We keep getting calls from quarries where a boulder jams the crusher's inlet and somebody climbs in with a bar. I want us to build a fixed pedestal rock breaker boom for them: a slewing arm with a breaking tool on its end, an operator's deck and its own power pack. Count on 40 a year. The rock needs about 900 J a blow. The tool has to work upright out to 3.3 m from the slewing axis, and rake in 200 kg of loose rock from 4.5 m at floor level. Most jams sit about 2.75 m out, and there it must bear down on the rock with 25 kN.

It bolts to a foundation that is already standard: twelve M24 anchors, four to a side, round a rectangle of 810 by 900 mm. The only free floor for the power pack is right behind the pedestal, and all of it must be within 3.2 m of the slewing axis. We need 250° of working swing, and half a turn within 12 seconds. The supply is 400 V three-phase, and the switchgear is planned for motors rated at 18.75 kW in all. Keep the whole thing under 3.1 tonnes so the usual truck crane can deliver it.

It lives outdoors in rock dust, and quarry fitters look after it with a grease gun and spanners. The operator sits at the machine and has to see the tool wherever it's pointing. If the power fails or a supply line bursts, the arm mustn't drop. The rails round the operator should meet ISO 14122-3.

The designer's answer:

## What the rock asks of the arm

The tool must stand upright at 2.75 m as well as at 3.3 m, so radius and height have to be set separately. Two poses load the arm:

- **Stretched, raking 200 kg.** About the boom's foot, the rock at 5.2 m asks 10 kN m, a 400 kg hammer at 4.2 m asks 16, and the arm about 13: roughly 40 kN m.
- **Chisel blocked.** The cylinders then hold up to their valves' settings: 17 MPa on the lift cylinders, 21 on the others. This loads the pins, ring and anchors hardest.

## Choosing the layout

| Choice | Taken | Alternative, and why it loses |
|---|---|---|
| Arm | Bent boom 2,365, stick 1,330, tilting hammer | One 3.15 m boom reaches 3.3 m, but at 2.75 m it must rise 34°, which lifts the tool about 1.4 m off the rock |
| Slew | Toothed ring and pinion | Cylinders on a crank swing less than 180°; 250° is needed |
| Operator | Deck bolted to the slewing head | A fixed seat loses sight of the tool over a 250° swing |
| Control valve | On the deck | At the power pack, eight arm hoses would cross the slew. Here four do: supply and return up, two down to the slew motor |
| Crossing the slew | 1.7 loose turns of hose inside the pedestal | A rotary union would also need slip rings for the control cable |

At the stick's outer limit, 21° below the boom's line, the hammer's inner pin is √(2365² + 1330² + 2·2365·1330·cos 21°) = 3.64 m from the foot. The chisel's axis is 148 mm further out. With the tip anywhere from the floor to 0.5 m up, that gives about 3.7 m upright.

## Force at each axis

The arm runs on oil: linear force, shock relief and the hammer then share one pump. Torques are at 15 MPa.

| Axis | Drive | Needs, kN m | Gives, kN m |
|---|---|---|---|
| Boom, lifting | Two cylinders 100/50 × 600 | 40 stretched | 100 when level |
| Stick | One 100/60 × 645 | 15 | 26 at its least |
| Tilt | One 100/55 × 570 through a four-bar linkage | 6 | 9 at its least |
| Slew | 160 cm³ motor, 5:1 reducer, 19 teeth on 112 | 8 starts the loaded arm in about 0.6 s | 9.3 peak |

**Bearing down.** At 2.75 m, with the tip at floor level, the boom stands about 38° up. The rod sides pull 177 kN on a 0.38 m lever, which is 67 kN m. The arm's weight adds about 20. Over 2.75 m that is about 32 kN.

A rock half a metre high sets the bore. Cylinders of 90/50 would pull 45 kN less and give only about 24 kN there; these give 24 + 45 × 0.35 / 2.75 = 30 kN. Their valves, set at 17 MPa, keep the blocked push at the 267 kN of a 90 mm bore at 21.

**Slew speed.** The spool passes 14 L/min, so 14 / 0.16 / 29.5 = 3 rev/min, or 18°/s.

**Ring and anchors.** Blocked, the lift cylinders put 267 kN × 0.425 m = 114 kN m on the pedestal. The ring's inner screws, twenty M16 on 494, see 4 × 114 / (20 × 0.494) = 46 kN on the worst one. With the arm square to a side, its four anchors see 114 / 0.81 / 4 = 35 kN each; with the arm on the diagonal, a corner anchor sees more.

## The bent boom and its throat

The boom is a welded box 210 across its sides. Stretched, about 23 kN m at the lift lugs over a section modulus of some 600 cm³ gives about 38 MPa.

The throat is harder. Where the bottom plate bends round a 350 radius, its tension also bends it across the 194 mm between the sides. That adds about L²/(2tR) times its own stress: 6.7 times in 8 mm plate, 3.6 times in 15. So the top and sides are 8 and the bottom is 15. I estimate 310 MPa there with the chisel blocked, which is to be strain-gauged. S355 yields at 355, and the seams alongside are loaded again and again, so their fatigue life, and that of the guide links, has to be worked out before release.

## Pivots that live in dust

The boom's foot and the stick's pivot have 60 mm pins, the others 50. The joints between the links run in flanged bronze bushes with dust seals. At the foot, up to 270 kN over two 55 mm bushes is 41 MPa. Shim packs take up the welded forks' true widths.

Bosses are welded in under size, then all bores of a pivot are cut in line with a portable boring bar, since welding would pull finished bores out of line.

## Materials and processes at 40 a year

Forty sets don't repay patterns or press tools, so the structure is cut plate.

| Pieces | Material | Process | What it asks of the shape |
|---|---|---|---|
| Pedestal, head, boom, stick | S355 | Laser or plasma cut, rolled, welded | Large bend radii; room for a fillet or a bevel |
| Bosses | S355 | Turned, bored after welding | Bore allowance |
| Hammer side plates, guide links | Wear steel 450 HB | Laser cut, preheated for welding | Few, simple welds |
| Pins | 42CrMo4, quenched and tempered to 32 HRC | Turned, ground | Plain diameters |
| Bushes | Phosphor bronze | Turned | Flange takes thrust and seal |
| Deck, pack frame, tank, oil tubes | S235 | Sawn section, cut and folded sheet, bent tube | Straight cuts, few bend radii |

The ring's two seats are faced after welding, and the slew drive's bore in the shelf is cut in one set-up with the ring's pilot, which sets the mesh.

## Bought units, oil and wiring

Bought: slew ring and drive, cylinders, hammer cell (1,000 J at 480 blows a minute), valve, seat, joysticks, pump set, filters, cooler and cabinet.

The hammer takes 60 L/min at 13 MPa, which is 13 kW of oil. The pump gives 62 L/min and is relieved at 16 MPa, where that is 16.5 kW. With the pump's losses this takes about all of the 18.5 kW motor. The fan adds 0.25 kW.

Eight hoses arch over the boom's foot to steel tubes on its back. Tube ends are staggered so that a spanner fits each nut. Counterbalance valves on the cylinders hold the arm if a hose bursts, and a spring brake holds the slew.

## Keeping the arm off the power pack

The pack stands inside the arm's circle: a low arm can hit it beyond about −143° or +163°. Two-channel limit switches stop the swing at −125° and +145°. Behind them, one stop on the pedestal meets two under the head, at −130° and +150°. Its buffers give 7°, so if a switch fails the arm still halts about 6° short of the pack. Stops at ±165° would save only the hoses.

## Assembly and service

1. Anchor the pedestal; fit ring, stop and drive.
2. Bolt on the head; fit hood and guard.
3. Pin on lift cylinders, boom, stick, linkage and hammer.
4. Bolt on the deck, then its valve and seat.
5. Set down the pack; connect, fill and bleed.

Every pin can be drawn with the deck in place: the foot pin comes out through a hatch in the cab's wall, the lift cylinders' base pin on the near side.

## Check against the brief

| Target | Verdict |
|---|---|
| 40 a year | The processes suit it, with no patterns or press tools; shop hours not counted |
| Upright to 3.3 m | Met, from about 2.5 m out to 3.7 m; nearer in, the tool has to lean |
| 200 kg from 4.5 m at floor level | Met, 5.1 m |
| 25 kN down at 2.75 m | Met by calculation: about 32 kN with the tip at floor level and about 30 on a rock half a metre high; to be tested. It falls to about 28 at 3.3 m |
| 900 J | Met, 1,000 J by the cell's rating |
| 250° working swing | Met, 270° between the limit switches |
| Half a turn in 12 s | About 11 s at the rated 18°/s; leakage in the motor eats into the margin, so to be timed |
| 400 V, 18.75 kW | Met, 18.5 + 0.25 |
| Under 3.1 t | 2.75 t estimated; to be weighed |
| Pack within 3.2 m | Met, 2.91 m to the roof's far corner |
| Foundation anchors | Pattern met: twelve 26 mm holes, four to a side, on 3 × 270 = 810 by 3 × 300 = 900 mm. Strength not shown: the corner anchor's pull must be worked out, and the buyer asked what the foundation allows |
| No drop on power or line failure | Met: valves on every cylinder, set at 17 or 21 MPa, where the stretched arm asks at most 15 × 6 / 9 = 10, in the tilt cylinder |
| Dust | Seals on the links' pivots, none in the cylinders' eyes; whether grease alone keeps dust out of those, or they need seals too, is to be settled first; life to be tested |
| Grease gun and spanners | Pivots and raceway are greased by gun, and so are the slew teeth: a nipple on the hood feeds them through a tube that ends at the pinion, so the hood stays on. Tube clamps, pin strap and the deck's near bolt have hexagon heads. The slew ring, its drive and stops, the deck's far side, the cylinders' glands, the screw plugs of the tank's drains and the lift manifolds, and the M6 screws still need hexagon keys; will the buyer accept those? |
| Operator sees the tool | The deck turns with the arm; the view past the boom is to be tested. The model has no screen against flying rock chips yet; the deck needs one that the operator can see through |
| Rails to ISO 14122-3 | **Missed**: 585 above the deck, where 1,100 is asked, with a knee rail and toe board only behind the seat. It suits a seated operator only. Every open side needs 1,100 rails with knee rail and toe board, and the steps a self-closing gate. Rails that high come near the seated operator's eyes, so their run past the console and the boom has to be worked out, as does the gate's swing; the seated view through them is to be tried |

Other trade-offs:

- The lift cylinders' bore costs speed: the boom lifts a fifth slower and lowers a quarter slower than with 90 mm.
- The bowed guide links reach an estimated 320 MPa, hence their high-strength plate.
- There are no position sensors on the arm; the operator steers by eye.

## Before release

The model below doesn't yet have the 1,100 rails, the gate or the screen. Its release waits for all three, and for the fatigue and anchor sums named above.

design.py (build123d, millimetres) builds the pieces and their assembly, and ends with product, the parts list, where each made piece names the folder of its shop programs. Its other words: bodies: what moves as one, the first standing still; joins: how the copies of a body hold; joints: a tree, each at 0 in the pose drawn; stops: copies that meet at the end of a range; loops: pins that close a linkage; couples: gears, screws, belts and cables; cables: drawn only; order: each copy with the way it comes from, and how far; show: about six seconds of the product at work; stands: false if it is held, hung or bolted down; mounted: what a wall, door or bench holds; carries: the load of its use; yearly: how many are made in a year; spec: the ratings, loads, sizes and flows of such a product; drives: what moves each axis; tools: tool points with their payload; unit: two parts of one bought reducer or screw. Part 1 of 6:

FILE: design.py
"""Pedestal rock breaker boom: slew, boom, stick and hammer tilt, with its operator's deck and power pack."""

from collections import namedtuple
from math import acos, asin, atan2, cos, degrees, dist, radians, sin, sqrt, tan

from build123d import *


# The arm's plates are drawn in the arm's plane, each link about its own pivot with x along the link.
# An outline is a run of (x, y) corners and (x, y, radius) arcs, anticlockwise; a negative radius is hollow.

# ---- Axes
FOOT_HEIGHT = 1260
BOOM_LENGTH, BOOM_ANGLE = 2365, 10.6  # pin to pin; parked, above level
STICK_LENGTH, STICK_ANGLE = 1330, -82.6
HAMMER_PINS, HAMMER_ANGLE = 295, 183
GUIDE_LENGTH, LINK_LENGTH = 505, 370
WELD_GAP = 0.2  # all round a boss in its cut hole, which the laser may cut 0.3 small
LEAD_IN = 1
CLEAR = {6: 6.6, 8: 9, 12: 13.5, 16: 17.5, 20: 22, 24: 26}  # ISO 273 clearance holes
PITCH = {6: 1, 8: 1.25, 12: 1.75, 16: 2, 20: 2.5, 24: 3}
M16_FINE, M18_FINE = (16, 1.5), (18, 1)
G14, G38, G12, G34, G114 = (13.16, 1.337), (16.66, 1.337), (20.96, 1.814), (26.44, 1.814), (41.91, 2.309)  # ISO 228 pipe threads: diameter, pitch
LOCK_WASHERS = {12: (13, 19.5, 2.5), 16: (17, 25.4, 3.4), 24: (25.3, 39, 3.4)}  # DIN 25201 wedge-lock pairs: bore, outside, thickness
LOCK_T = {size: washer[2] for size, washer in LOCK_WASHERS.items()}
WASHER_BORE, WASHER_D, WASHER_T = 17, 30, 3  # ISO 7089 M16, hardened to 300 HV
TRIM_T, TRIM_LIP = 3, 8  # rubber edge trim, where hoses pass a cut edge

# ---- Pedestal
BASE_X, BASE_Y, BASE_T = 1010, 1160, 25
BASE_OPENING = 500
ANCHOR_D, ANCHOR_PITCH = 26, (270, 300)  # twelve M24 foundation bolts, four to a side
CONE_FOOT_R, CONE_TOP_R, CONE_TOP, CONE_T = 390, 243, 610, 10
CONE_SEAM = 28  # bearing of the seams, from +x. The rolls can't pass a closed window, so each seam runs down a window's side
WINDOW_ARC, WINDOW_UP, WINDOW_H, WINDOW_R = 21, 175, 82, 12
FLANGE_R, FLANGE_T, FLANGE_OPENING, FLANGE_TAPPED = 280, 50, 220, 32
FACED, PILOT_PLAY = 2, 0.2  # cut off each of the ring's seats after welding, which leaves a pilot for its race
RING_GREASE, RING_GREASE_R, RING_GREASE_Z = (54, 144), 255, 16  # the nipples' bearings, the radius at which their ways rise, and their height on the flange
SHELF_X, SHELF_HALF, SHELF_R, SHELF_T = 560, 135, 60, 30
GUSSET_T, GUSSET_Y, GUSSET_DROP, GUSSET_NOSE = 12, 115, 120, (520, 15)
STOP_ARC, STOP_R, STOP_BAR, STOP_H = 15, 180, 80, 35
SLEW_ENDS = (-130, 150)  # the slew angles at which the stops meet; a low arm reaches the power pack at about -143 and 163
SLIDE_IN, SLIDE_T, SLIDE_FLOAT = 140, 40, 0.3  # it floats in the ring's bore
SLIDE_LIFT = 2.5  # under its sleeves' collars, so that the thickest rolled plate still slides when painted
SLIDE_SLOTS, SLIDE_SLOT_W, SLIDE_STROKE = 29, 48, 7  # degrees either side of the stop; their width; degrees that the slide gives each way
SLIDE_SLEEVE, SLIDE_FLANGE, SLIDE_FLANGE_T, SLIDE_SINK = 44, 65, 10, (26, 17)
BUFFER_AT, BUFFER_W, BUFFER_L, BUFFER_SQUEEZE, BUFFER_INSERT = 70, 70, 60, 0.3, 22  # degrees from the stop to the blocks' faces
BLOCK_IN, BLOCK_OUT, BLOCK_L = 145, 217, 80
CAM_R, CAM_T, CAM_H, CAM_GAP = 130, 12, 80, 62  # the gap is in degrees
LIMIT_TRIPS, LIMIT_GAP, LIMIT_L = (-125, 145), 4, 60  # the slew angles at which the limit switches have left the cam
GUARD_R, GUARD_T, GUARD_H, GUARD_OPEN, GUARD_GAP = 372, 3, 107, 20.5, 3
FLOOR_GAP, FLOOR_NOTCHES = 2, range(45, 180, 30)  # to the flange and the shelf; the bearings of the straps and the drains
STRAP_BEARINGS = (45, 105, 165, 225, 285)
STRAP_W, STRAP_T, STRAP_LAP, STRAP_OFF = 25, 4, 45, 0.12  # off the true cone, for the ridges that the rolls leave
STRAP_KNEE, STRAP_SCREW, STRAP_END = 100, 165, 225  # down the cone
HOOD_R, HOOD_H, HOOD_END = 90, 115, (352, 126)
HOOD_TUBE = (20, 66, 98)  # outside, and its ends' distances from the pinion's axis; the teeth reach 63
HOOD_FOOT_W, HOOD_FOOT_T, HOOD_FOOT_ARC, HOOD_SCREW_ARC = 28, 5, 110, 90

# ---- Slew ring (JB/T 2300, 012.30.560) and drive
RING_IN, RING_H, RING_RACE, RING_STEP = 458, 80, 560, 10
RING_BALL, RING_BALLS, RING_SEALS = 30, 48, (17, 63)
RING_SCREWS, RING_OUT_PCD, RING_IN_PCD, RING_FIRST = 20, 626, 494, 9
RING_HOLE, RING_PILOT = 18, 662
MODULE, RING_TEETH, PINION_TEETH, RING_FACE, BACKLASH = 6, 112, 19, 60, 0.4
RING_SHIFT, RING_TIP = 0.5, 688.8  # the catalogue's profile shift and tip diameter
PINION_X = 396  # with that shift the teeth run at 21.13 degrees, and would be tight at 395.92
PINION_W, SPLINE = 56, (8, 46, 54, 9)  # ISO 14 spline 8 x 46 x 54, 9 wide
REDUCER_D, REDUCER_H, REDUCER_FLANGE, REDUCER_FLANGE_T, REDUCER_PILOT, REDUCER_PCD = 150, 150, 206, 15, 130, 180
REDUCER_NOSE, DRIVE_SEAT_PLAY = (116, 48), 0.1
REDUCER_RATIO, BRAKE_D, BRAKE_H, MOTOR_D, MOTOR_H = 5, 130, 60, 90, 120
MOTOR_PORTS = (25, 52, 40)  # either side of the middle, out from the axis, down from the top

# ---- Head
DISC_R, DISC_T, SINK_D, DISC_SINK = 370, 30, 32, 19
DISC_OPENING, DISC_OPENING_X = 180, 30
SEAT_RING_IN, SEAT_RING_OUT, SEAT_RING_T = 540, 690, 15
KEY_HOLE_D, KEY_HOLE_BEARINGS = 30, (99, 135)  # over the inner race's screws, which are retightened through them
CHEEK_IN, CHEEK_OUT, CHEEK_T, CHEEK_BAND_T, CHEEK_BAND_IN = 122, 190, 15, 8, 3
CHEEK_FRONT, CHEEK_REAR, CHEEK_CROWN = 80, 262, (-8, 0, 88)
WEB_H, WEB_T = 330, 15
RIB_X, RIB_T, RIB_H, RIB_FOOT, RIB_LAND = (0, 172), 15, 215, 128, 12
LIFT_BASE = (210, 890)  # ahead of the slew axis, above the floor
HEAD_LUG_R, HEAD_LUG_TOE, HEAD_LUG_RISE, HEAD_LUG_Y, HEAD_LUG_NOTCH, LUG_T = 52, 45, 95, 125, 38, 20
PLATE_W, PLATE_H, PLATE_T, PLATE_AT, PLATE_SCREWS = 135, 95, 2, (-25, -128), 115

# ---- Pins, bushes and bosses
# The bosses are welded in under size, on a mandrel. A portable line-boring bar, clamped to the weldment, then cuts all bores of a pivot in line.
BIG_PIN, SMALL_PIN, PIN_PLAY, END_FLOAT = 60, 50, 0.2, 0.5
BUSH_WALL, BUSH_LENGTH, BUSH_FLANGE, BUSH_FLANGE_T, BUSH_PRESS = 6, 55, 15, 4.5, 0.08
SHIM_T, SHIM_PLAY = 2, 1  # a pack of 0.5 shims beside each bush is made up to the welded fork's true width
BUSH_GROOVE, SEAL_W, SEAL_T, SEAL_SQUEEZE = (5, 1.5), 4, 4, 0.6
BIG_BOSS, SMALL_BOSS, BIG_EYE, SMALL_EYE = 100, 90, 90, 70
BIG_BEVEL, SMALL_BEVEL = 8, 6  # the weld's groove, on a boss's end that stands too little out of its plate for a fillet
KEEPER_T, KEEPER_TAIL, KEEPER_TAIL_R, KEEPER_RIM = 10, 80, 19, 13
CAP_T, CAP_RIM, CAP_TAPPED = 10, 12, 32
PIN_HEAD_D, GREASE_WAYS, GREASE_CROSS = 65, {G14: 11.8, G38: 15.5}, 6
WAYS_MEET, WAYS_LAP = 135, 5  # of a grease way that is drilled from both ends
FLAG_SCREWS, FLAG_TAPPED = ((-14, 0), (14, 0)), 16  # a bolted keeper's screws in its pin's end
KEEPER_ANGLES = {"foot": -90, "stick": 185, "lift base": 180, "lift rod": 35, "stick base": 135, "heel": -10, "tool base": 152}

# ---- Boom
BOX_T, BOOM_HALF, BOOM_LIP = 8, 105, 8
BOOM_BOTTOM_T = 15  # stiff enough to carry across its whole width round the throat
BOOM_FOOT, BOOM_KNEE, BOOM_THROAT = (0, 0, 72), (795, 210, 450), (890, -10, -350)
BOOM_TIP_TOP, BOOM_TIP_BOTTOM = (2235, 159), (2175, -25)
CAP_TAIL = 30
FORK_T, FORK_NOSE, FORK_TAIL = 20, (2369, 13, 82), ((1880, -20), (2010, 134), (1930, 310))
DOUBLER_T, DOUBLER_TAIL = 6, ((400, 114), (230, 128), (285, 312))
SPLICE_T, SPLICE_W, SPLICES = 4, 115, ((1535, 280, -17), (900, 465, -8))
BAFFLE_T, BAFFLE_CORNER, BAFFLE_VENT, BAFFLES = 6, 28, 30, ((0, 520), (1, 40), (1, 560))  # straight of the bottom plate, and how far along it
BEARER_T, BEARER_H, BEARERS = 12, 100, (-115, 85)  # under the stick lugs' toe and heel
BACKING_W, BACKING_T, BACKING_END = 20, 6, 40
SADDLE_L, SADDLE_W, SADDLE_T = 400, 260, 10
LIFT_LUG_AT, LIFT_LUG_DROP, LIFT_LUG_R, LIFT_LUG_HALF, LIFT_LUG_HOLLOW = 545, 107, 60, 185, (170, -45, -110)
STICK_LUG_AT, STICK_LUG_RISE, STICK_LUG_R, STICK_LUG_FOOT = 1196, 112, 50, (-130, 100)
TOP_LUG_Y, TOP_LUG_T = 58, 15

# ---- Stick and linkage
STICK_HALF, STICK_INSET = 82, 4
STICK_HUB, STICK_WAIST, STICK_NOSE, STICK_CORNER = (-15, 12, 88), (290, -40, -100), (STICK_LENGTH, 8, 90), (-235, 392)
HEEL_T, HEEL_PIN, HEEL_R, HEEL_END = 12, (-380, 305), 70, 410
HEEL_BACK, HEEL_FRONT, HEEL_HOLLOW = (-255, 292, 100), (-170, 440, 300), (-150, 85, -40)
PAD_T, HUB_PAD = 4, ((245, 66), (120, 190, 35), (-25, 203), (-118, 146))
NOSE_PAD_TAIL = ((870, -80), (975, 65), (880, 230))
GUIDE_PIN = (1038, 38)
TOOL_LUG_AT, TOOL_LUG_RISE, TOOL_LUG_R, TOOL_LUG_FOOT, TOOL_LUG_BULGE = -122, 131, 55, (-190, 108), (40, 75, 70)
STICK_BAFFLES = (90, 470)  # down the back plate from its waist
PIVOT_HALF = 98  # half the length of the bosses that carry the bushes
GUIDE_T, GUIDE_W, GUIDE_BOW, GUIDE_BOSS_L, GUIDE_EYE_R = 25, 68, 70, 35, 52
LINK_BAR_W, LINK_BAR_Y, LINK_WEB, LINK_EYE_R, LINK_BLEND = 50, 60, (110, 280), 64, 80

# ---- Cylinders: bore, rod, tube, head, base pin to gland face, pin to pin closed, stroke, eye width, rod eye's neck and collar, band
Ram = namedtuple("Ram", "bore rod tube head nose closed stroke eye neck collar band")
LIFT = Ram(100, 50, 115, 132, 900, 1200, 600, 60, 105, 60, 420)
CROWD = Ram(100, 60, 115, 132, 895, 1000, 645, 70, 80, 84, 200)  # its stroke ends before the curled chisel reaches the lift cylinders
TOOL = Ram(100, 55, 115, 132, 860, 1060, 570, 70, 185, 80, 285)
LIFT_Y = 70
EYE_R, BARREL_START, BORE_START, GLAND_FLANGE, GLAND_L, HEAD_L, GLAND_SCREWS = 45, 50, 75, 25, 70, 125, 10
PORT_BASE, PORT_BACK, PORT_TOP, LINE_TOP = 105, 62, 70, 115
BANJO_D, BANJO_H, BANJO_NECK = 32, 30, 30  # on the rod ports of the stick and tool cylinders
CLIP_D, CLIP_T, CLIP_SCREWS = 27, 16, (72, 92)  # round their feed tubes; the screws' places off the barrel's axis
HOLDING_X, HOLDING_TOP, HOLDING_HALF, HOLDING_INLET, CARTRIDGE_AT = (70, 130), 130, 38, 90, (88, 22)
PILOT_D, PILOT_BORE, PILOT_Y, PILOT_DROP = 6, 2.5, 62, (30, 9)  # in the head the pilot's way drops, to pass under the banjo bolt's end
LIFT_CLAMP_X, LIFT_PAD, LIFT_PAD_TAPPED = 530, 30, 11  # along the barrels; the clamp's pads stand off their middle
MANIFOLD, MANIFOLD_WAY, MANIFOLD_SOCKET, BANJO_HOLE, BRAZE_GAP = (40, 30, 210), (14.5, 170), 10, 21.5, 0.1
BONDED_D, BONDED_T = 28.6, 2.5  # bonded seal G1/2

# ---- Hammer; x runs from its pins toward the chisel
CELL_W, BACK_HEAD, CELL_BLOCK, FRONT_HEAD, CELL_END = 180, 130, 300, 720, 1170
CHISEL_D, CHISEL_START, CHISEL_TIP, CHISEL_POINT, CHISEL_TRAVEL = 68, 875, 1615, 75, 45
PISTON_TOP, PISTON_LAND, PISTON_STEM, PISTON_STROKE = 64, 80, 72, 70
PISTON_STEPS, SLEEVE_D, SLEEVE_END = (290, 450, 500, 566, 620), 96, 380
TIE_AT, TIE_D, TIE_NUT = 64, 22, (785, 820)
TOOL_NIPPLE_AT = 1030  # on the far side
RETAINER_AT, RETAINER_D, RETAINER_OFF, LOCK_PIN_UP = 1080, 30, 36, 72
VALVE_BLOCK, VALVE_H, VALVE_W, SPOOL_D, HAMMER_PORT = (385, 600), 55, 130, 34, (555, 28)
SPOOL_LAND, SPOOL_LAND_D, SPOOL_WAIST_D, SPOOL_HEAD, SPOOL_RIM, SPOOL_TRAVEL = (450, 464), 28, 18, 20, 3, 20
VALVE_BOLT_INSET, VALVE_BOLT_OFF, VALVE_BOLT_TAPPED = 16, 46, 28
SIDE_T, SIDE_HALF, SIDE_START, SIDE_END, SIDE_R = 15, 178, 70, 965, 60
SLOT_AT, SLOT_L, SLOT_W = (495, -140), 165, 28
EAR_T, EAR_R, EAR_END, EAR_RAMP, EAR_WAIST = 20, 75, 140, 40, (-215, 0, -185)
RIM_T, RIM_H, RIM_INSET = 10, 20, 3
FIN_L, FIN_T, FIN_Y, FIN_NOSE, FIN_HEEL = 155, 12, 98, 4, 12
KEY_AT, KEY_L, KEY_H, KEY_T, KEY_PLAY = 870, 60, 150, 10, 0.1
CROSS_BOLTS = (345, 875)
SPACER_D, SPACER_BORE, SPACER_SHORT = 45, 25, 1
TIE_STRAP_T, TIE_STRAP_R, TIE_STRAP_WAIST = 8, 55, (295, 274)

# The pressure hoses are compact, ISO 11237 type R17: 21 MPa in every size, with least radii of 90 (DN12) and 125 (DN19).
Line_ = namedtuple("Line_", "tube wall hose nut ferrule thread")
DN12, DN19, DN32 = Line_(15, 2, 22, 27, 27, G12), Line_(20, 2, 29, 36, 34, G34), Line_(35, 2, 45, 50, 50, G114)
TUBE_RISE, TUBE_BEND, TUBE_TAIL = 24, 45, 50
BOOM_LINES = {"tool": (24, DN12), "stick": (50, DN12), "hammer": (98, DN19), "lift": (128, DN12)}  # off the middle, size
TUBE_ROOTS = {"tool": 340, "stick": 420, "hammer": 340, "lift": 420}  # up the boom's back: neighbours start in two tiers, so that a spanner goes on each nut
TUBE_FRONTS = {"tool": 300, "hammer": 370}  # short of the boom's tip, and staggered likewise
SOCKET_L, END_L, PORT_END_L, PORT_THREAD = 18, 85, 75, 12
COMB_T, COMB_CAP, COMB_SCREWS, COMB_END = 20, 25, 71, 18
LINER_T, LINER_SQUEEZE, LINER_GRIP = 3, 0.5, 0.1
REAR_COMBS, FRONT_COMBS = (-490, -690), (480, 1335)
SIDE_LINE_START, SIDE_LINE_HEADING, SIDE_LINE_Y = (350, 158), 4, 126  # a spanner swings between the upper union and the heel plate
SIDE_LINE = [("FEED", 70), ("TURN", 180), ("BEND", 11, 100), ("FEED", 325), ("BEND", 10, 100), ("FEED", 45)]
SIDE_CLAMPS, SIDE_CLAMP_SCREWS = (45, 310), 34

# ---- Operator's deck
DECK_TOP, DECK_T, DECK_FRONT, DECK_REAR, DECK_FAR = 1000, 5, -350, 860, 1100
BEAM_H, BEAM_W, BEAM_WALL, DECK_TIE = 100, 50, 4, 340  # the front tie and its hose hanger stand behind the disc's screws
JOISTS = (DECK_FRONT, -110, DECK_TIE, DECK_REAR - BEAM_W)
NEAR_BOLTS, FAR_BOLTS, CHEEK_TONGUE = (232,), (-40, 60, 130), (265, 80)  # the near cheek's tongue, behind the beam: its end and its height
DECK_SHIM, DECK_SHIM_D, DECK_SLEEVE, SLEEVE_SEAT = 3, 40, 27.8, 28
HANGER_W, HANGER_BAR, HANGER_BEND, HANGER_FLOOR, HANGER_X = 270, (5, 30), 8, 790, 527
RAIL, RAIL_WALL, RAIL_TOP, RAIL_Y = 30, 2, 1585, -222
NEAR_POSTS, FAR_POSTS = (225, 555, 843), (450, 843)
GRAB_X, KNEE_RAIL_Z, TOE_H = -75, 1330, 100
WALL_T, WALL_Y, CONSOLE_FAR, CONSOLE_KNEE, CONSOLE_REAR, CONSOLE_BEND = 3, 210, 940, 1440, -60, 4
PIN_HATCH, PIN_HATCH_DROP, WALL_POST_X = (110, 170), 30, 100  # the foot pin is greased and drawn out through the wall
STEP_X, STEP_TOPS, STEP_PLATE, STEP_T = 200, (335, 670), (300, 200), 10
GRIP_HOLE, GRIP_PITCH, GRIP_HOLES = 20, 40, (7, 3)
SEAT_AT, SEAT_BOX, SEAT_BOX_T, SEAT_BOX_FOOT = (515, 640), (400, 600, 300), 4, 45
SEAT_SCREWS, BOX_SCREWS, POD_AT, POD_SCREWS = (130, 130), (105, 326), (-110, 262), 40
DRIVER, DRIVER_SCREWS = (150, 110, 45), 68
VALVE_AT, VALVE_BODY, VALVE_PITCH, VALVE_ROWS, VALVE_FEET = (-185, 720), (140, 300, 110), 48, 30, (45, 168)
VALVE_STEMS = {DN19: 110, DN12: 150}  # long adapters bring the hose nuts below the joists, in two tiers, so that a spanner swings on each
VALVE_LOOM_Y, VALVE_LOOM_X, VALVE_LOOM_HOLE, VALVE_GROMMET = 915, (470, -280), 25, (15, 30)  # the loom goes down inside the seat box, and comes up inside the console
CONDUIT_BUSH_BORE, CONDUIT_BUSH_L, CONDUIT_BUSH_LIP, CONDUIT_BUSH_GRIP = 16, 12, 3, 0.4
STATION, STATION_X, STATION_SCREWS, STATION_BUTTONS = (190, 64, 100), 70, 70, (-60, 5, 60)  # behind the near joystick: stop, start, key
SEAT_SWITCH, LEAD_HOLE, LEAD_GROMMET = (130, 0, 30), 16, (8, 18)

# ---- Power pack
PACK_X, PACK_POSTS, PACK_TIES = (1860, 2620), (-235, 565, 1065), (-235, -40, 360, 1065)
SKID_H, POST, POST_WALL, EAVE_TOP = 100, 60, 4, 1360
PACK_LUG_T, PACK_LUG_BOLT, PACK_LUG_END, TANK_FEET = 8, 55, 20, 190  # the bolt stands off the post's middle; the feet stand off the tank's
ROOF_Y, ROOF_T, ROOF_PITCH, ROOF_OVER, ROOF_LIP, GABLE_IN = (-385, 1155), 2, 40, 25, 35, 12
VENTS, VENT = (-80, -35, 35, 80), (35, 100, 100)
TANK_Y, TANK_Z, TANK_T, TANK_END_T, TANK_LID_T, TANK_BEND = (-200, 300), (500, 870), 4, 6, 12, 6
DRAIN_UP, DRAIN_SOCKET = 24, (25, 14)
HATCH_AT, HATCH_D, HATCH_COVER, HATCH_PCD, HATCH_T, GASKET_T, GASKET_SQUEEZE = (2040, 130), 200, 260, 232, 6, 3, 0.6
FILTERS, FILTER_D, FILTER_SCREWS, BREATHER_AT, FLOAT_AT = ((2420, 170), (2540, -60)), 90, 68, (1960, -90), (2200, -60)
MOTOR_AT, MOTOR_AXIS, MOTOR_FEET, MOTOR_FOOT_T, BED_T = (2150, 160), 180, (279, 241), 20, 15  # IEC 180M, form B35
MOTOR_SHAFT, PUMP_SHAFT, COUPLING = (48, 110), (25, 125), (95, 45, 170)  # diameter and places from the motor's flange
MOTOR_FLANGE, MOTOR_FLANGE_T, MOTOR_SPIGOT, BELL_T = 350, 18, 250, 20  # IEC FF300
EARTH_AT, LUG_PALM = (-170, 185), 2  # on the motor's bed
MOTOR_FACE, MOTOR_PCD, PUMP_OUTLET, PUMP_INLET = 242, 300, (0, 300, 215), (70, 290, 0)
PANEL_RAIL, PANEL_RAILS_Z, PANEL_SCREWS = (50, 6), (840, 1200), 110
CABINET_X, CABINET, COOLER = 2180, (300, 230, 560), (400, 120, 440)

# ---- What follows from the sizes
FLANGE_TOP = CONE_TOP + FLANGE_T
RING_Z, SLIDE_OUT = FLANGE_TOP - FACED, RING_IN / 2 - SLIDE_FLOAT
DISC_Z = RING_Z + RING_H + SEAT_RING_T - FACED
DISC_TOP = DISC_Z + DISC_T
SHELF_TOP, GUARD_Z = CONE_TOP + SHELF_T, DISC_Z - GUARD_GAP - GUARD_H
CONE_LEAN = degrees(atan2(CONE_FOOT_R - CONE_TOP_R, CONE_TOP - BASE_T))
CONE_SLANT = (CONE_TOP - BASE_T - CONE_T * sin(radians(CONE_LEAN))) / cos(radians(CONE_LEAN))
BEAM_Z = DECK_TOP - DECK_T - BEAM_H
BEAM_IN, BEAM_MIDDLE = CHEEK_OUT + DECK_SHIM, BEAM_Z + BEAM_H / 2
FOOT_BOSS_HALF = BOOM_HALF + 9
BOOM_PLATE_W, STICK_PLATE_W = 2 * (BOOM_HALF + BOOM_LIP), 2 * (STICK_HALF - BOX_T)
BACKING_Y = BOOM_HALF - BOX_T - BACKING_W / 2
BOTTOM_PROUD = BOOM_BOTTOM_T - BOX_T
SADDLE_RISE = LIFT_LUG_DROP - BOTTOM_PROUD
CHEEK_BOSS_Y = FOOT_BOSS_HALF + BUSH_FLANGE_T + SHIM_T + END_FLOAT
FORK_Y = PIVOT_HALF + BUSH_FLANGE_T + SHIM_T + END_FLOAT
LIFT_EYE_IN, LIFT_EYE_OUT, EYE_OUT = LIFT_Y - LIFT.eye / 2 - 1, LIFT_Y + LIFT.eye / 2 + 1, CROWD.eye / 2 + 1
HEEL_OUT, TOP_LUG_OUT = STICK_HALF + HEEL_T, TOP_LUG_Y + TOP_LUG_T
SIDE_OUT, CROSS_BOLT_Y = CELL_W / 2 + SIDE_T, (CELL_W + SPACER_D) / 2
LOW, HIGH = (Align.CENTER, Align.CENTER, Align.MIN), (Align.CENTER, Align.CENTER, Align.MAX)


# ================================================================ Drawing helpers
def step(point, heading, ahead, left=0):
    c, s = cos(radians(heading)), sin(radians(heading))
    return (point[0] + ahead * c - left * s, point[1] + ahead * s + left * c)


def bearing(a, b):
    return degrees(atan2(b[1] - a[1], b[0] - a[0]))


def corner_angle(a, b, opposite):
    return degrees(acos((a * a + b * b - opposite * opposite) / (2 * a * b)))


def radius_of(item):
    return item[2] if len(item) > 2 else 0


def straights(run, inset=0):
    """The tangents between a run's corners and arcs, moved to the left by inset: (start, end, heading)."""
    found = []
    for a, b in zip(run, run[1:]):
        heading = bearing(a, b) - degrees(asin((radius_of(b) - radius_of(a)) / dist(a[:2], b[:2])))
        found.append((step(a, heading, 0, inset - radius_of(a)), step(b, heading, 0, inset - radius_of(b)), heading))
    return found


def turn_of(item, before, after):
    """Degrees that a run turns at one of its arcs; to the left is positive."""
    return (after - before) % 360 if item[2] > 0 else -((before - after) % 360)


def run_edges(run, inset=0):
    lines, edges = straights(run, inset), []
    for k, (start, end, heading) in enumerate(lines):
        if k and radius_of(run[k]):
            _, last, before = lines[k - 1]
            middle = step(run[k], before + turn_of(run[k], before, heading) / 2, 0, inset - run[k][2])
            edges.append(Edge.make_three_point_arc(last, middle, start))
        edges.append(Edge.make_line(start, end))
    return edges


def outline(*run):
    """The face inside a closed run."""
    edges = run_edges([*run, *run[:2]])
    return Face(Wire(edges[1:]))


def on_run(run, k, along, inset=0):
    """A point on the k-th straight of a run: along from its start, or back from its end if negative."""
    start, end, heading = straights(run, inset)[k]
    return step(start if along >= 0 else end, heading, along)


def frame_on(run, k, along, inset=0):
    return Location((*on_run(run, k, along, inset), 0), (0, 0, straights(run)[k][2]))


def smaller(item, by):
    return (*item[:2], item[2] - by)


def plate(shape, thickness, holes=()):
    """A flat piece on z = 0; holes are (centre, diameter)."""
    with BuildPart() as piece:
        with BuildSketch():
            add(shape)
            for centre, diameter in holes:
                with Locations(centre):
                    Circle(diameter / 2, mode=Mode.SUBTRACT)
        extrude(amount=thickness)
    return piece.part


def strip(run, thickness, width):
    """Plate or flat bar that is bent along a run. Its metal lies to the left, and its width lies about z = 0."""
    outer, inner = straights(run), straights(run, thickness)
    ends = [Edge.make_line(outer[0][0], inner[0][0]), Edge.make_line(outer[-1][1], inner[-1][1])]
    section = Face(Wire(run_edges(run) + run_edges(run, thickness) + ends))
    with BuildPart() as piece:
        with BuildSketch():
            add(section)
        extrude(amount=width / 2, both=True)
    return piece.part


def folded(corners, thickness, radius):
    """The run of a sheet that is folded at these corners, all to one inside radius."""
    run = [corners[0]]
    for a, b, c in zip(corners, corners[1:], corners[2:]):
        turn = (bearing(b, c) - bearing(a, b) + 180) % 360 - 180
        r = radius + thickness if turn > 0 else -radius
        run.append((*step(b, bearing(a, b), -r * tan(radians(turn / 2)), r), r))
    return run + [corners[-1]]


def turned(*profile, axis=Axis.Z):
    """A round piece from its half section, given as (radius, place along the axis)."""
    with BuildPart() as piece:
        with BuildSketch(Plane.XZ if axis == Axis.Z else Plane.XY):
            Polygon(*(profile if axis == Axis.Z else [(x, r) for r, x in profile]), align=None)
        revolve(axis=axis)
    return piece.part


def sleeve(outside, bore, start, end, axis=Axis.Z):
    return turned((bore / 2, start), (outside / 2, start), (outside / 2, end), (bore / 2, end), axis=axis)


def boss(outside, bore, length, bevels=(LEAD_IN, LEAD_IN)):
    """A turned boss on z = 0, with a lead-in at each mouth. Its lower and its upper end may be bevelled for a weld."""
    with BuildPart() as piece:
        Cylinder(outside / 2, length, align=LOW)
        for end, bevel in zip((0, -1), bevels):
            chamfer(piece.edges().filter_by(GeomType.CIRCLE).sort_by(Axis.Z)[end], bevel)
        Hole(bore / 2)
        chamfer(piece.edges().filter_by(GeomType.CIRCLE).group_by(SortBy.RADIUS)[0], LEAD_IN)
    return piece.part


def bored(blank, diameter, centres):
    """A flat piece with the bores in which its pins bear, each with a lead-in at both mouths."""
    thickness = blank.bounding_box().size.Z
    with BuildPart() as piece:
        add(blank)
        for z, tilt in ((thickness, 0), (0, 180)):
            with Locations(*(Location((*at, z), (tilt, 0, 0)) for at in centres)):
                CounterSinkHole(diameter / 2, diameter / 2 + LEAD_IN, counter_sink_angle=90)
    return piece.part


def box_tube(width, height, wall, length):
    """A length of EN 10219 hollow section along z from 0."""
    with BuildPart() as tube:
        with BuildSketch():
            RectangleRounded(width, height, 2 * wall)
            RectangleRounded(width - 2 * wall, height - 2 * wall, wall, mode=Mode.SUBTRACT)
        extrude(amount=length)
    return tube.part


def rod(diameter, start, end):
    """A cylinder between two points, for holes, ways and spigots."""
    way = Vector(end) - Vector(start)
    return Solid.make_cylinder(diameter / 2, way.length, Plane(origin=start, z_dir=way))


def block(x, y, z):
    """A box between three pairs of limits."""
    return Solid.make_box(x[1] - x[0], y[1] - y[0], z[1] - z[0], Plane(origin=(x[0], y[0], z[0])))


def hexagon(across, start, end, at=Plane.XY):
    corners = [(*step((0, 0), 30 + 60 * k, across / sqrt(3)), start) for k in range(6)]
    return at.location * Solid.extrude(Face(Wire.make_polygon(corners)), Vector(0, 0, end - start))


def route(moves):
    """Follows a tube bender's moves from the origin along +x, first bending toward +y. Gives the edges and the end's frame."""
    here, edges = Location(), []
    for word, amount, *radius in moves:
        if word == "FEED":
            edges.append(Edge.make_line(here.position, (here * Pos(amount, 0, 0)).position))
            here = here * Pos(amount, 0, 0)
        elif word == "TURN":
            here = here * Rot(amount, 0, 0)
        else:
            middle, end = (here * Pos(0, radius[0], 0) * Rot(0, 0, a) * Pos(0, -radius[0], 0) for a in (amount / 2, amount))
            edges.append(Edge.make_three_point_arc(here.position, middle.position, end.position))
            here = end
    return edges, here


def bent_tube(moves, size):
    path = Wire(route(moves)[0])
    with BuildPart() as tube:
        with BuildSketch(Plane.YZ):
            Circle(size.tube / 2)
            Circle(size.tube / 2 - size.wall, mode=Mode.SUBTRACT)
        sweep(path=path)
    return tube.part


def gear_face(teeth, shift=0, outside=0):
    """A spur gear's section, 20 degree involute, with a tooth on +x."""
    pitch = MODULE * teeth / 2
    base, root, tip = pitch * cos(radians(20)), pitch + (shift - 1.25) * MODULE, outside / 2 or pitch + MODULE
    involute = lambda r: degrees(tan(acos(base / r)) - acos(base / r))
    half = lambda r: 90 / teeth + degrees((shift * MODULE * tan(radians(20)) - BACKLASH / 4) / pitch) + involute(pitch) - involute(max(r, base))
    foot = max(root, base)
    radii = [foot + (tip - foot) * f for f in ((0, 0.12, 0.35, 0.67, 1) if base > root else (0, 0.5, 1))]
    edges = []
    for k in range(teeth):
        at = lambda r, side, k=k: step((0, 0), 360 * k / teeth + side * half(r), r)
        for side in (-1, 1):
            edges += [Edge.make_three_point_arc(*(at(r, side) for r in radii[j:j + 3])) for j in range(0, len(radii) - 1, 2)]
            edges += [Edge.make_line(at(root, side), at(foot, side))] if foot > root else []
        edges += [Edge.make_three_point_arc(at(tip, -1), at(tip, 0), at(tip, 1)), Edge.make_three_point_arc(at(root, 1), at(root, 0, k + 0.5), at(root, -1, k + 1))]
    return Face(Wire(edges))


def spline_corners(play=0):
    count, minor, major, width = SPLINE
    half, inner, outer = width / 2 - play, minor / 2 - play, major / 2 - play
    flank = [(sqrt(inner**2 - half**2), half), (sqrt(outer**2 - half**2), half)]
    tooth = [(x, -y) for x, y in flank] + flank[::-1] + [step((0, 0), 180 / count, inner)]
    return [step((0, 0), 360 * k / count, x, y) for k in range(count) for x, y in tooth]


def ring_of(count, diameter, first=0):
    return [step((0, 0), first + 360 * k / count, diameter / 2) for k in range(count)]


def grid(x, y):
    return [(a * x, b * y) for a in (-1, 1) for b in (-1, 1)]


def arm_frame(point, angle):
    """A frame in the arm's plane, at a point (ahead of the slew axis, above the floor); its z is the product's +y."""
    return Plane(origin=(-point[0], 0, point[1]), x_dir=(-cos(radians(angle)), 0, sin(radians(angle))), z_dir=(0, 1, 0)).location


def in_plane(frame):
    return (-frame.position.X, frame.position.Z)


def aimed(start, end):
    return arm_frame(in_plane(start), bearing(in_plane(start), in_plane(end)))


def facing(origin, way, x_dir=None):
    return Plane(origin=origin, z_dir=way, x_dir=x_dir).location


def both(frame, inner, thickness):
    """Places for a pair of flat pieces, the near one first."""
    return [frame * Pos(0, 0, -inner - thickness), frame * Pos(0, 0, inner)]


def outward(frame, half):
    """Places on the near and the far end of an axis, with z pointing outward."""
    return [frame * Pos(0, 0, -half) * FLIP, frame * Pos(0, 0, half)]


FLIP, BACKWARD, ALONG_X = Rot(180, 0, 0), Rot(0, 180, 0), Rot(0, 90, 0)

# ================================================================ The links' outlines, and where they stand when parked
BOOM_TOP, BOOM_BOTTOM = [BOOM_TIP_TOP, BOOM_KNEE, BOOM_FOOT], [BOOM_FOOT, BOOM_THROAT, BOOM_TIP_BOTTOM]
BOOM_TOP_RUN = [*BOOM_TOP[:2], on_run(BOOM_TOP, 1, -CAP_TAIL)]
BOOM_BOTTOM_RUN = [on_run(BOOM_BOTTOM, 0, CAP_TAIL), *BOOM_BOTTOM[1:]]
BOTTOM_PLATE_RUN = [on_run(BOOM_BOTTOM, 0, CAP_TAIL, -BOTTOM_PROUD), smaller(BOOM_THROAT, -BOTTOM_PROUD), straights(BOOM_BOTTOM, -BOTTOM_PROUD)[-1][1]]
BOOM_CAP_RUN = [BOOM_TOP_RUN[-1], BOOM_FOOT, BOOM_BOTTOM_RUN[0]]
STICK_EDGE = [STICK_CORNER, STICK_HUB, STICK_WAIST, STICK_NOSE, STICK_CORNER]
STICK_APEX = 180 - (straights(STICK_EDGE)[0][2] - straights(STICK_EDGE)[3][2]) % 360
STICK_SEAM = on_run(STICK_EDGE, 2, -CAP_TAIL, STICK_INSET)
STICK_FRONT_RUN = [STICK_SEAM, smaller(STICK_NOSE, STICK_INSET), on_run(STICK_EDGE, 3, -STICK_INSET, STICK_INSET)]
STICK_BACK_RUN = [on_run(STICK_EDGE, 0, (STICK_INSET + BOX_T) / tan(radians(STICK_APEX / 2)), STICK_INSET),
                  smaller(STICK_HUB, STICK_INSET), smaller(STICK_WAIST, STICK_INSET), STICK_SEAM]

HEAD = arm_frame((0, FOOT_HEIGHT), 0)
BOOM = arm_frame((0, FOOT_HEIGHT), BOOM_ANGLE)
FORK = BOOM * Pos(BOOM_LENGTH, 0)
STICK = arm_frame(in_plane(FORK), STICK_ANGLE)
NOSE, GUIDE_PIVOT, HEEL = (STICK * Pos(*at) for at in ((STICK_LENGTH, 0), GUIDE_PIN, HEEL_PIN))
HAMMER = arm_frame(in_plane(NOSE), HAMMER_ANGLE) * Pos(0, HAMMER_PINS / 2)
CELL = HAMMER * FLIP
LINK_END = HAMMER * Pos(0, HAMMER_PINS / 2)
GUIDE = aimed(GUIDE_PIVOT, LINK_END) * Rot(0, 0, corner_angle(GUIDE_LENGTH, dist(in_plane(GUIDE_PIVOT), in_plane(LINK_END)), LINK_LENGTH))
KNUCKLE = GUIDE * Pos(GUIDE_LENGTH, 0)
LINK = aimed(KNUCKLE, LINK_END)
HEAD_LUG = arm_frame(LIFT_BASE, 0)
LIFT_LUG = BOOM * frame_on(BOOM_BOTTOM, 1, LIFT_LUG_AT, -LIFT_LUG_DROP)
STICK_LUG = BOOM * frame_on(BOOM_TOP, 0, STICK_LUG_AT, -STICK_LUG_RISE)
TOOL_LUG = STICK * frame_on(STICK_EDGE, 3, TOOL_LUG_AT, STICK_INSET - TOOL_LUG_RISE)
RAM_PINS = {LIFT: (HEAD_LUG, LIFT_LUG), CROWD: (STICK_LUG, HEEL), TOOL: (TOOL_LUG, KNUCKLE)}
RAM_LENGTH = {ram: dist(in_plane(a), in_plane(b)) for ram, (a, b) in RAM_PINS.items()}
RAM_FRAME = {ram: aimed(*pins) for ram, pins in RAM_PINS.items()}


# ================================================================ Pedestal
def make_base_plate():
    x, y = ANCHOR_PITCH
    anchors = grid(1.5 * x, 1.5 * y) + grid(1.5 * x, y / 2) + grid(x / 2, 1.5 * y)
    return plate(RectangleRounded(BASE_X, BASE_Y, 5), BASE_T, [((0, 0), BASE_OPENING), *((at, ANCHOR_D) for at in anchors)])


def on_cone(down, out=0):
    """(radius, height) of a place down the cone's outside from its top edge."""
    return step((CONE_TOP_R, CONE_TOP), CONE_LEAN - 90, down, out)


def cone_normal(angle, down, out=0):
    r, z = on_cone(down, out)
    return Rot(0, 0, angle) * Pos(r, 0, z) * Rot(0, 90 - CONE_LEAN, 0)


CONE_SCREWS = [at - CONE_SEAM for at in STRAP_BEARINGS[:3]]


def cone_window(end, grow=0, out=(-CONE_T - 1, 1)):
    """The room of a window that runs on to this bearing, grown all round, between two depths."""
    down = CONE_SLANT - WINDOW_UP
    more = degrees(grow / on_cone(down)[0])
    start = 180 - WINDOW_ARC - more
    with BuildPart() as window:
        with BuildSketch(Plane.XZ.rotated((0, 0, start))):
            Polygon(*(on_cone(down + a * (WINDOW_H / 2 + grow), out[k]) for a, k in ((-1, 0), (1, 0), (1, 1), (-1, 1))), align=None)
        revolve(axis=Axis.Z, revolution_arc=end + more - start)
        fillet(window.edges().sort_by(SortBy.LENGTH)[:4], WINDOW_R + grow)
    return window.part


def make_cone_half():
    """One of two rolled halves. The front window is a hand hole; the rear one takes the hoses."""
    window = cone_window(180 + WINDOW_ARC)
    with BuildPart() as half:
        with BuildSketch(Plane.XZ):
            Polygon(on_cone(0), on_cone(0, -CONE_T), on_cone(CONE_SLANT, -CONE_T), on_cone(CONE_SLANT), align=None)
        revolve(axis=Axis.Z, revolution_arc=180)
        add(window, mode=Mode.SUBTRACT)
        with Locations(*(cone_normal(at, STRAP_SCREW) for at in CONE_SCREWS)):
            Cylinder(8 / 2, 3 * CONE_T, mode=Mode.SUBTRACT)
    return half.part


RING_IN_SCREWS, RING_OUT_SCREWS = (ring_of(RING_SCREWS, pcd, RING_FIRST) for pcd in (RING_IN_PCD, RING_OUT_PCD))
REDUCER_SCREWS = ring_of(6, REDUCER_PCD, 30)
HOOD_SCREWS = [step((PINION_X, 0), side * HOOD_SCREW_ARC / 2, HOOD_R + HOOD_FOOT_W / 2) for side in (-1, 1)]
GREASE_DRILLED = FLANGE_R - RING_GREASE_R + GREASE_CROSS
SLIDE_SCREWS = [step((0, 0), 180 + side * SLIDE_SLOTS, STOP_R) for side in (-1, 1)]


def make_top_flange():
    """Seat of the inner race. It is faced flat to 0.1 and tapped after welding."""
    face = FLANGE_T - FACED
    with BuildPart() as flange:
        Cylinder(FLANGE_R, face, align=LOW)
        Cylinder((RING_IN - PILOT_PLAY) / 2, FLANGE_T, align=LOW)
        Hole(FLANGE_OPENING / 2)
        for at, top in [*((at, face) for at in RING_IN_SCREWS), *((at, FLANGE_T) for at in SLIDE_SCREWS)]:
            add([rod(16, (*at, top), (*at, top - FLANGE_TAPPED)), rod(16 - PITCH[16], (*at, top), (*at, top - FLANGE_TAPPED - 3 * PITCH[16]))], mode=Mode.SUBTRACT)
        for at in RING_GREASE:
            way = lambda r, z=RING_GREASE_Z: (*step((0, 0), at, r), z)
            add(rod(G14[0], way(FLANGE_R), way(FLANGE_R - PORT_THREAD)), mode=Mode.SUBTRACT)
            add(rod(GREASE_WAYS[G14], way(FLANGE_R), way(FLANGE_R - GREASE_DRILLED)), mode=Mode.SUBTRACT)
            add(rod(GREASE_CROSS, way(RING_GREASE_R), way(RING_GREASE_R, face)), mode=Mode.SUBTRACT)
    return flange.part


def make_drive_seat():
    """The shelf, butt welded to the flange. Its bore takes the drive's pilot and sets the mesh, so it is cut after welding, in one set-up with the ring's pilot."""
    root = sqrt(FLANGE_R**2 - SHELF_HALF**2)
    shelf = outline((root - 1, -SHELF_HALF), (SHELF_X - SHELF_R, SHELF_R - SHELF_HALF, SHELF_R), (SHELF_X - SHELF_R, SHELF_HALF - SHELF_R, SHELF_R), (root - 1, SHELF_HALF))
    holes = [((PINION_X, 0), REDUCER_PILOT + DRIVE_SEAT_PLAY), *(((PINION_X + x, y), 12) for x, y in REDUCER_SCREWS), *((at, 8) for at in HOOD_SCREWS)]
    return plate(shelf - Circle(FLANGE_R), SHELF_T, holes)


def make_shelf_gusset():
    reach, land = GUSSET_NOSE
    heel = [(sqrt((CONE_TOP_R + drop * tan(radians(CONE_LEAN)))**2 - GUSSET_Y**2) + WELD_GAP, -drop) for drop in (0, GUSSET_DROP / 2, GUSSET_DROP)]
    with BuildPart() as gusset:
        with BuildSketch():
            with BuildLine():
                ThreePointArc(*heel)
                Polyline(heel[2], (reach, -land), (reach, 0), heel[0])
            make_face()
        extrude(amount=GUSSET_T)
    return gusset.part


def make_slew_stop():
    """A wedge of flat bar, its faces radial to the slew axis. One on the slide and two under the disc back up the limit switches, and keep the arm off the power pack.
    Met at full speed, with 520 J and the motor still driving, they push the slide 7 degrees into a buffer: they see 180 kN, and their 10 mm welds 180 MPa."""
    inner, outer = STOP_R - STOP_BAR / 2, STOP_R + STOP_BAR / 2
    return plate(outline(*((x, side * x * tan(radians(STOP_ARC / 2))) for side, x in ((-1, inner), (-1, outer), (1, outer), (1, inner)))), STOP_H)


def make_stop_slide():
    """Carries the lower stop. It lies greased on the flange between the two buffers, and bears outward on the ring's bore, to which its cut edge is dressed."""
    end = BUFFER_SQUEEZE - BUFFER_L
    with BuildPart() as slide_:
        with BuildSketch():
            Circle(SLIDE_OUT)
            Circle(SLIDE_IN, mode=Mode.SUBTRACT)
            for side in (-1, 1):
                with Locations(step((0, 0), side * BUFFER_AT, 0, side * end)):
                    Rectangle(4 * SLIDE_OUT, 2 * SLIDE_OUT, side * BUFFER_AT, align=(Align.CENTER, Align.MIN if side > 0 else Align.MAX), mode=Mode.SUBTRACT)
                way = Edge.make_circle(STOP_R, start_angle=side * SLIDE_SLOTS - SLIDE_STROKE, end_angle=side * SLIDE_SLOTS + SLIDE_STROKE)
                SlotArc(way, SLIDE_SLOT_W, mode=Mode.SUBTRACT)
        extrude(amount=SLIDE_T)
    return slide_.part


def make_slide_sleeve():
    """Screwed tight on the flange, through a slot of the slide. Its collar holds the slide down, with 45 kN when a stop is met."""
    neck = SLIDE_T + SLIDE_LIFT
    with BuildPart() as piece:
        Cylinder(SLIDE_SLEEVE / 2, neck, align=LOW)
        chamfer(piece.edges().sort_by(Axis.Z)[0], LEAD_IN)
        with Locations((0, 0, neck)):
            Cylinder(SLIDE_FLANGE / 2, SLIDE_FLANGE_T, align=LOW)
        with Locations((0, 0, neck + SLIDE_FLANGE_T)):
            CounterBoreHole(CLEAR[16] / 2, SLIDE_SINK[0] / 2, SLIDE_SINK[1])
    return piece.part


def make_buffer_block():
    """Set by a template of the slide, and welded on the flange along its sides and its back."""
    with BuildPart() as piece:
        with BuildSketch():
            Circle(BLOCK_OUT)
            Circle(BLOCK_IN, mode=Mode.SUBTRACT)
            Rectangle(BLOCK_OUT, BLOCK_L, align=Align.MIN, mode=Mode.INTERSECT)
        extrude(amount=SLIDE_T)
        add(rod(CLEAR[12], (STOP_R, 0, SLIDE_T / 2), (STOP_R, BLOCK_L, SLIDE_T / 2)), mode=Mode.SUBTRACT)
    return piece.part


CAM_ARC = 360 - CAM_GAP

def make_limit_cam():
    """The limit switches ride over its upper edge all through the working swing. Its gap keeps each of them off from its trip right up to the stop."""
    with BuildPart() as cam:
        with BuildSketch(Plane.XZ):
            with Locations((CAM_R, 0)):
                Rectangle(CAM_T, CAM_H, align=(Align.MAX, Align.MIN))
        revolve(axis=Axis.Z, revolution_arc=CAM_ARC)
    return cam.part


GUARD_ARC = 180 - GUARD_OPEN


def make_guard_half():
    with BuildPart() as guard:
        with BuildSketch(Plane.XZ):
            with Locations((GUARD_R, 0)):
                Rectangle(GUARD_T, GUARD_H, align=(Align.MAX, Align.MIN))
        revolve(axis=Axis.Z, revolution_arc=GUARD_ARC)
    return guard.part


STRAP_R = sqrt((GUARD_R - GUARD_T)**2 - (STRAP_W / 2)**2) - STRAP_T
STRAP_RUN = folded([on_cone(STRAP_END, STRAP_OFF), on_cone(STRAP_KNEE, STRAP_OFF), (STRAP_R, GUARD_Z - 12), (STRAP_R, GUARD_Z + STRAP_LAP)][::-1], STRAP_T, 1.5 * STRAP_T)


def make_guard_floor():
    """Closes the guard from below, from the shelf's side round to the front, so that no finger reaches the turning screws."""
    with BuildPart() as floor:
        with BuildSketch():
            Circle(GUARD_R - 1)
            Circle(FLANGE_R + FLOOR_GAP, mode=Mode.SUBTRACT)
            Rectangle(2 * GUARD_R, GUARD_R, align=(Align.CENTER, Align.MIN), mode=Mode.INTERSECT)
            Rectangle(GUARD_R, SHELF_HALF + FLOOR_GAP, align=Align.MIN, mode=Mode.SUBTRACT)
            with Locations(*(Rot(0, 0, at) * Pos(STRAP_R - 1, 0) for at in FLOOR_NOTCHES)):
                Rectangle(STRAP_W, STRAP_W + 2, align=(Align.MIN, Align.CENTER), mode=Mode.SUBTRACT)
        extrude(amount=GUARD_T)
    return floor.part


def make_guard_strap():
    with BuildPart() as strap:
        add(strip(STRAP_RUN, STRAP_T, STRAP_W))
        add(rod(CLEAR[8], on_cone(STRAP_SCREW, -1), on_cone(STRAP_SCREW, STRAP_T + 1)), mode=Mode.SUBTRACT)
    return strap.part


HOOD_RUN = [(HOOD_END[0], -HOOD_END[1]), (PINION_X, 0, HOOD_R), HOOD_END]


def make_pinion_hood():
    with BuildPart() as hood:
        add(strip(HOOD_RUN, GUARD_T, HOOD_H))
        add(rod(HOOD_TUBE[0] + 2 * WELD_GAP, (PINION_X, 0, 0), (PINION_X + 2 * HOOD_R, 0, 0)), mode=Mode.SUBTRACT)
    return hood.part


def make_hood_tube():
    """Leads grease from its nipple to the pinion, which spreads it round the ring as the head slews."""
    outside, start, end = HOOD_TUBE
    with BuildPart() as tube:
        add(sleeve(outside, GREASE_WAYS[G14], start, end))
        add(rod(G14[0], (0, 0, end), (0, 0, end - PORT_THREAD)), mode=Mode.SUBTRACT)
    return tube.part


def make_pinion_lid():
    return plate(outline(*HOOD_RUN) - Circle(DISC_R + 6), GUARD_T)


def make_hood_foot():
    """The hood and its lid are screwed on by this, and come off to inspect the teeth."""
    with BuildPart() as foot:
        with BuildSketch(Plane.XZ.rotated((0, 0, -HOOD_FOOT_ARC / 2))):
            with Locations((HOOD_R, 0)):
                Rectangle(HOOD_FOOT_W, HOOD_FOOT_T, align=(Align.MIN, Align.MIN))
        revolve(axis=Axis.Z, revolution_arc=HOOD_FOOT_ARC)
        with Locations(*((x - PINION_X, y) for x, y in HOOD_SCREWS)):
            Hole(CLEAR[8] / 2)
    return foot.part


def make_pinion():
    teeth = gear_face(PINION_TEETH)
    with BuildPart() as pinion:
        with BuildSketch() as face:
            add(teeth)
            fillet(face.vertices().sort_by_distance((0, 0))[:2 * PINION_TEETH], MODULE / 2)
            Polygon(*spline_corners(), align=None, mode=Mode.SUBTRACT)
        extrude(amount=PINION_W)
    return pinion.part


# ================================================================ Slewing head
CHEEK_DROP = DISC_TOP - FOOT_HEIGHT
CHEEK_EDGE = [(CHEEK_FRONT, CHEEK_DROP), CHEEK_CROWN, (-CHEEK_REAR, CHEEK_DROP)]
CHEEK_BAND_RUN = [on_run(CHEEK_EDGE, 0, 0, CHEEK_BAND_IN), smaller(CHEEK_CROWN, CHEEK_BAND_IN), on_run(CHEEK_EDGE, 1, -4.5, CHEEK_BAND_IN)]
CHEEK_BAND_W = CHEEK_OUT - CHEEK_IN - 2 * CHEEK_T
KEY_HOLES = [step((0, 0), at, RING_IN_PCD / 2) for at in KEY_HOLE_BEARINGS]
LIMIT_R = CAM_R - CAM_T / 2
LIMIT_FACE = degrees(asin(M18_FINE[0] / 2 / LIMIT_R))  # half of a switch's face, seen from the slew axis
LIMITS_APART = CAM_ARC + 2 * LIMIT_FACE - (LIMIT_TRIPS[1] - LIMIT_TRIPS[0])
LIMIT_BEARINGS = [180 + side * LIMITS_APART / 2 for side in (-1, 1)]  # both stand ahead of the web
LIMIT_HOLES, CAM_START = [step((0, 0), at, LIMIT_R) for at in LIMIT_BEARINGS], LIMIT_BEARINGS[0] + LIMIT_TRIPS[0] + LIMIT_FACE
LIMIT_NOSE, LIMIT_PLUG = FLANGE_TOP + CAM_H + LIMIT_GAP - DISC_TOP, (25, 0, 34)
WEB_HOLES = [(y, LIMIT_PLUG[2]) for _, y in LIMIT_HOLES]  # for the switches' leads
PLATE_HOLES = [(PLATE_AT[0] + side * PLATE_SCREWS / 2, PLATE_AT[1]) for side in (-1, 1)]


def seat(diameter, at=(0, 0)):
    """The cut hole for a welded boss."""
    return (at, diameter + 2 * WELD_GAP)


def keeper_hole(name, at=(0, 0)):
    return (step(at, KEEPER_ANGLES[name], KEEPER_TAIL), 12)


def make_head_disc():
    with BuildPart() as disc:
        Cylinder(DISC_R, DISC_T, align=LOW)
        with Locations((DISC_OPENING_X, 0)):
            Hole(DISC_OPENING / 2)
        with Locations(*LIMIT_HOLES):
            Hole(M18_FINE[0] / 2)
        with Locations(*KEY_HOLES):
            Hole(KEY_HOLE_D / 2)
        with Locations(*((*at, DISC_T) for at in RING_OUT_SCREWS)):
            CounterBoreHole(CLEAR[16] / 2, SINK_D / 2, DISC_SINK)
    return disc.part


def make_seat_ring():
    """Welded under the disc, and then faced flat to 0.1 for the outer race. It lifts the disc clear of the inner race's screws."""
    with BuildPart() as ring:
        Cylinder(SEAT_RING_OUT / 2, SEAT_RING_T, align=LOW)
        Hole(SEAT_RING_IN / 2)
        Cylinder((RING_PILOT + PILOT_PLAY) / 2, FACED, align=LOW, mode=Mode.SUBTRACT)
        with Locations(*RING_OUT_SCREWS):
            Hole(CLEAR[16] / 2)
    return ring.part


def cheek(holes=()):
    return plate(outline(*CHEEK_EDGE), CHEEK_T, [seat(BIG_EYE), *holes])


def deck_holes(bolts, diameter=16):
    return [((-x, BEAM_MIDDLE - FOOT_HEIGHT), diameter) for x in bolts]


def make_inner_cheek():
    return cheek()


def make_near_cheek():
    end, high = CHEEK_TONGUE
    tongue = Pos(-end / 2, BEAM_MIDDLE - FOOT_HEIGHT) * RectangleRounded(end, high, 20)
    return plate(outline(*CHEEK_EDGE) + tongue, CHEEK_T, [seat(BIG_EYE), *deck_holes(NEAR_BOLTS, CLEAR[16]), *((at, 6) for at in PLATE_HOLES)])


def make_far_cheek():
    return cheek(deck_holes(FAR_BOLTS) + [keeper_hole("foot")])


def make_cheek_band():
    return strip(CHEEK_BAND_RUN, CHEEK_BAND_T, CHEEK_BAND_W)


def make_head_web():
    return plate(Rectangle(2 * CHEEK_IN, WEB_H, align=(Align.CENTER, Align.MIN)), WEB_T, [(at, LEAD_HOLE) for at in WEB_HOLES])


def make_head_rib():
    return plate(outline((0, 0), (RIB_FOOT, 0), (RIB_FOOT, RIB_LAND), (RIB_LAND, RIB_H), (0, RIB_H)), RIB_T)


def make_deck_rib():
    """The far ribs end under the deck's beam, which rests on them."""
    rise = BEAM_Z - DISC_TOP
    return plate(outline((0, 0), (RIB_FOOT, 0), (RIB_FOOT, RIB_LAND), (BEAM_W + RIB_LAND, rise), (0, rise)), RIB_T)


def make_head_lug():
    back, drop = CHEEK_FRONT - LIFT_BASE[0], DISC_TOP - LIFT_BASE[1]
    notch = Pos(0, drop) * RectangleRounded(HEAD_LUG_NOTCH, 2 * HEAD_LUG_NOTCH, 12)
    return plate(outline((back, drop), (HEAD_LUG_TOE, drop), (0, 0, HEAD_LUG_R), (back, HEAD_LUG_RISE)) - notch, LUG_T, [seat(SMALL_EYE), keeper_hole("lift base")])


def make_rating_plate():
    return plate(Pos(*PLATE_AT) * RectangleRounded(PLATE_W, PLATE_H, 8), PLATE_T, [(at, CLEAR[6]) for at in PLATE_HOLES])


# ================================================================ Bosses, bushes and pins
BOTH_FLUSH, OUTER_FLUSH = (BIG_BEVEL, BIG_BEVEL), (LEAD_IN, SMALL_BEVEL)


def make_cheek_boss():
    return boss(BIG_EYE, BIG_PIN, CHEEK_OUT - CHEEK_BOSS_Y, BOTH_FLUSH)


def make_foot_boss():
    return boss(BIG_BOSS, BIG_PIN + 2 * BUSH_WALL, 2 * FOOT_BOSS_HALF, BOTH_FLUSH)


def make_hub_boss():
    return boss(BIG_BOSS, BIG_PIN + 2 * BUSH_WALL, 2 * PIVOT_HALF, BOTH_FLUSH)


def make_nose_boss():
    return boss(SMALL_BOSS, SMALL_PIN + 2 * BUSH_WALL, 2 * PIVOT_HALF)


def make_link_eye():
    return boss(SMALL_BOSS, SMALL_PIN + 2 * BUSH_WALL, PIVOT_HALF - EYE_OUT)


def make_guide_boss():
    return boss(SMALL_EYE, SMALL_PIN, GUIDE_BOSS_L, OUTER_FLUSH)


def make_head_lug_boss():
    return boss(SMALL_EYE, SMALL_PIN, HEAD_LUG_Y + LUG_T - LIFT_EYE_OUT, OUTER_FLUSH)


def make_middle_boss():
    return boss(SMALL_EYE, SMALL_PIN, 2 * LIFT_EYE_IN)


def make_top_lug_boss():
    return boss(SMALL_EYE, SMALL_PIN, TOP_LUG_OUT - EYE_OUT, OUTER_FLUSH)


def make_heel_boss():
    return boss(SMALL_EYE, SMALL_PIN, HEEL_OUT - EYE_OUT, OUTER_FLUSH)


def bush(pin):
    """A flanged bronze bush, its flange's underside on z = 0, with a grease groove and a seat for the dust seal."""
    with BuildPart() as piece:
        Cylinder(pin / 2 + BUSH_WALL + BUSH_PRESS / 2, BUSH_LENGTH, align=HIGH)
        chamfer(piece.edges().sort_by(Axis.Z)[0], LEAD_IN)
        Cylinder(pin / 2 + BUSH_FLANGE, BUSH_FLANGE_T, align=LOW)
        with Locations((0, 0, BUSH_FLANGE_T)):
            CounterBoreHole(pin / 2, pin / 2 + SEAL_W, SEAL_T)
        with Locations((0, 0, -BUSH_LENGTH / 2)):
            Cylinder(pin / 2 + BUSH_GROOVE[1], BUSH_GROOVE[0], mode=Mode.SUBTRACT)
    return piece.part


def make_big_bush():
    return bush(BIG_PIN)


def make_small_bush():
    return bush(SMALL_PIN)
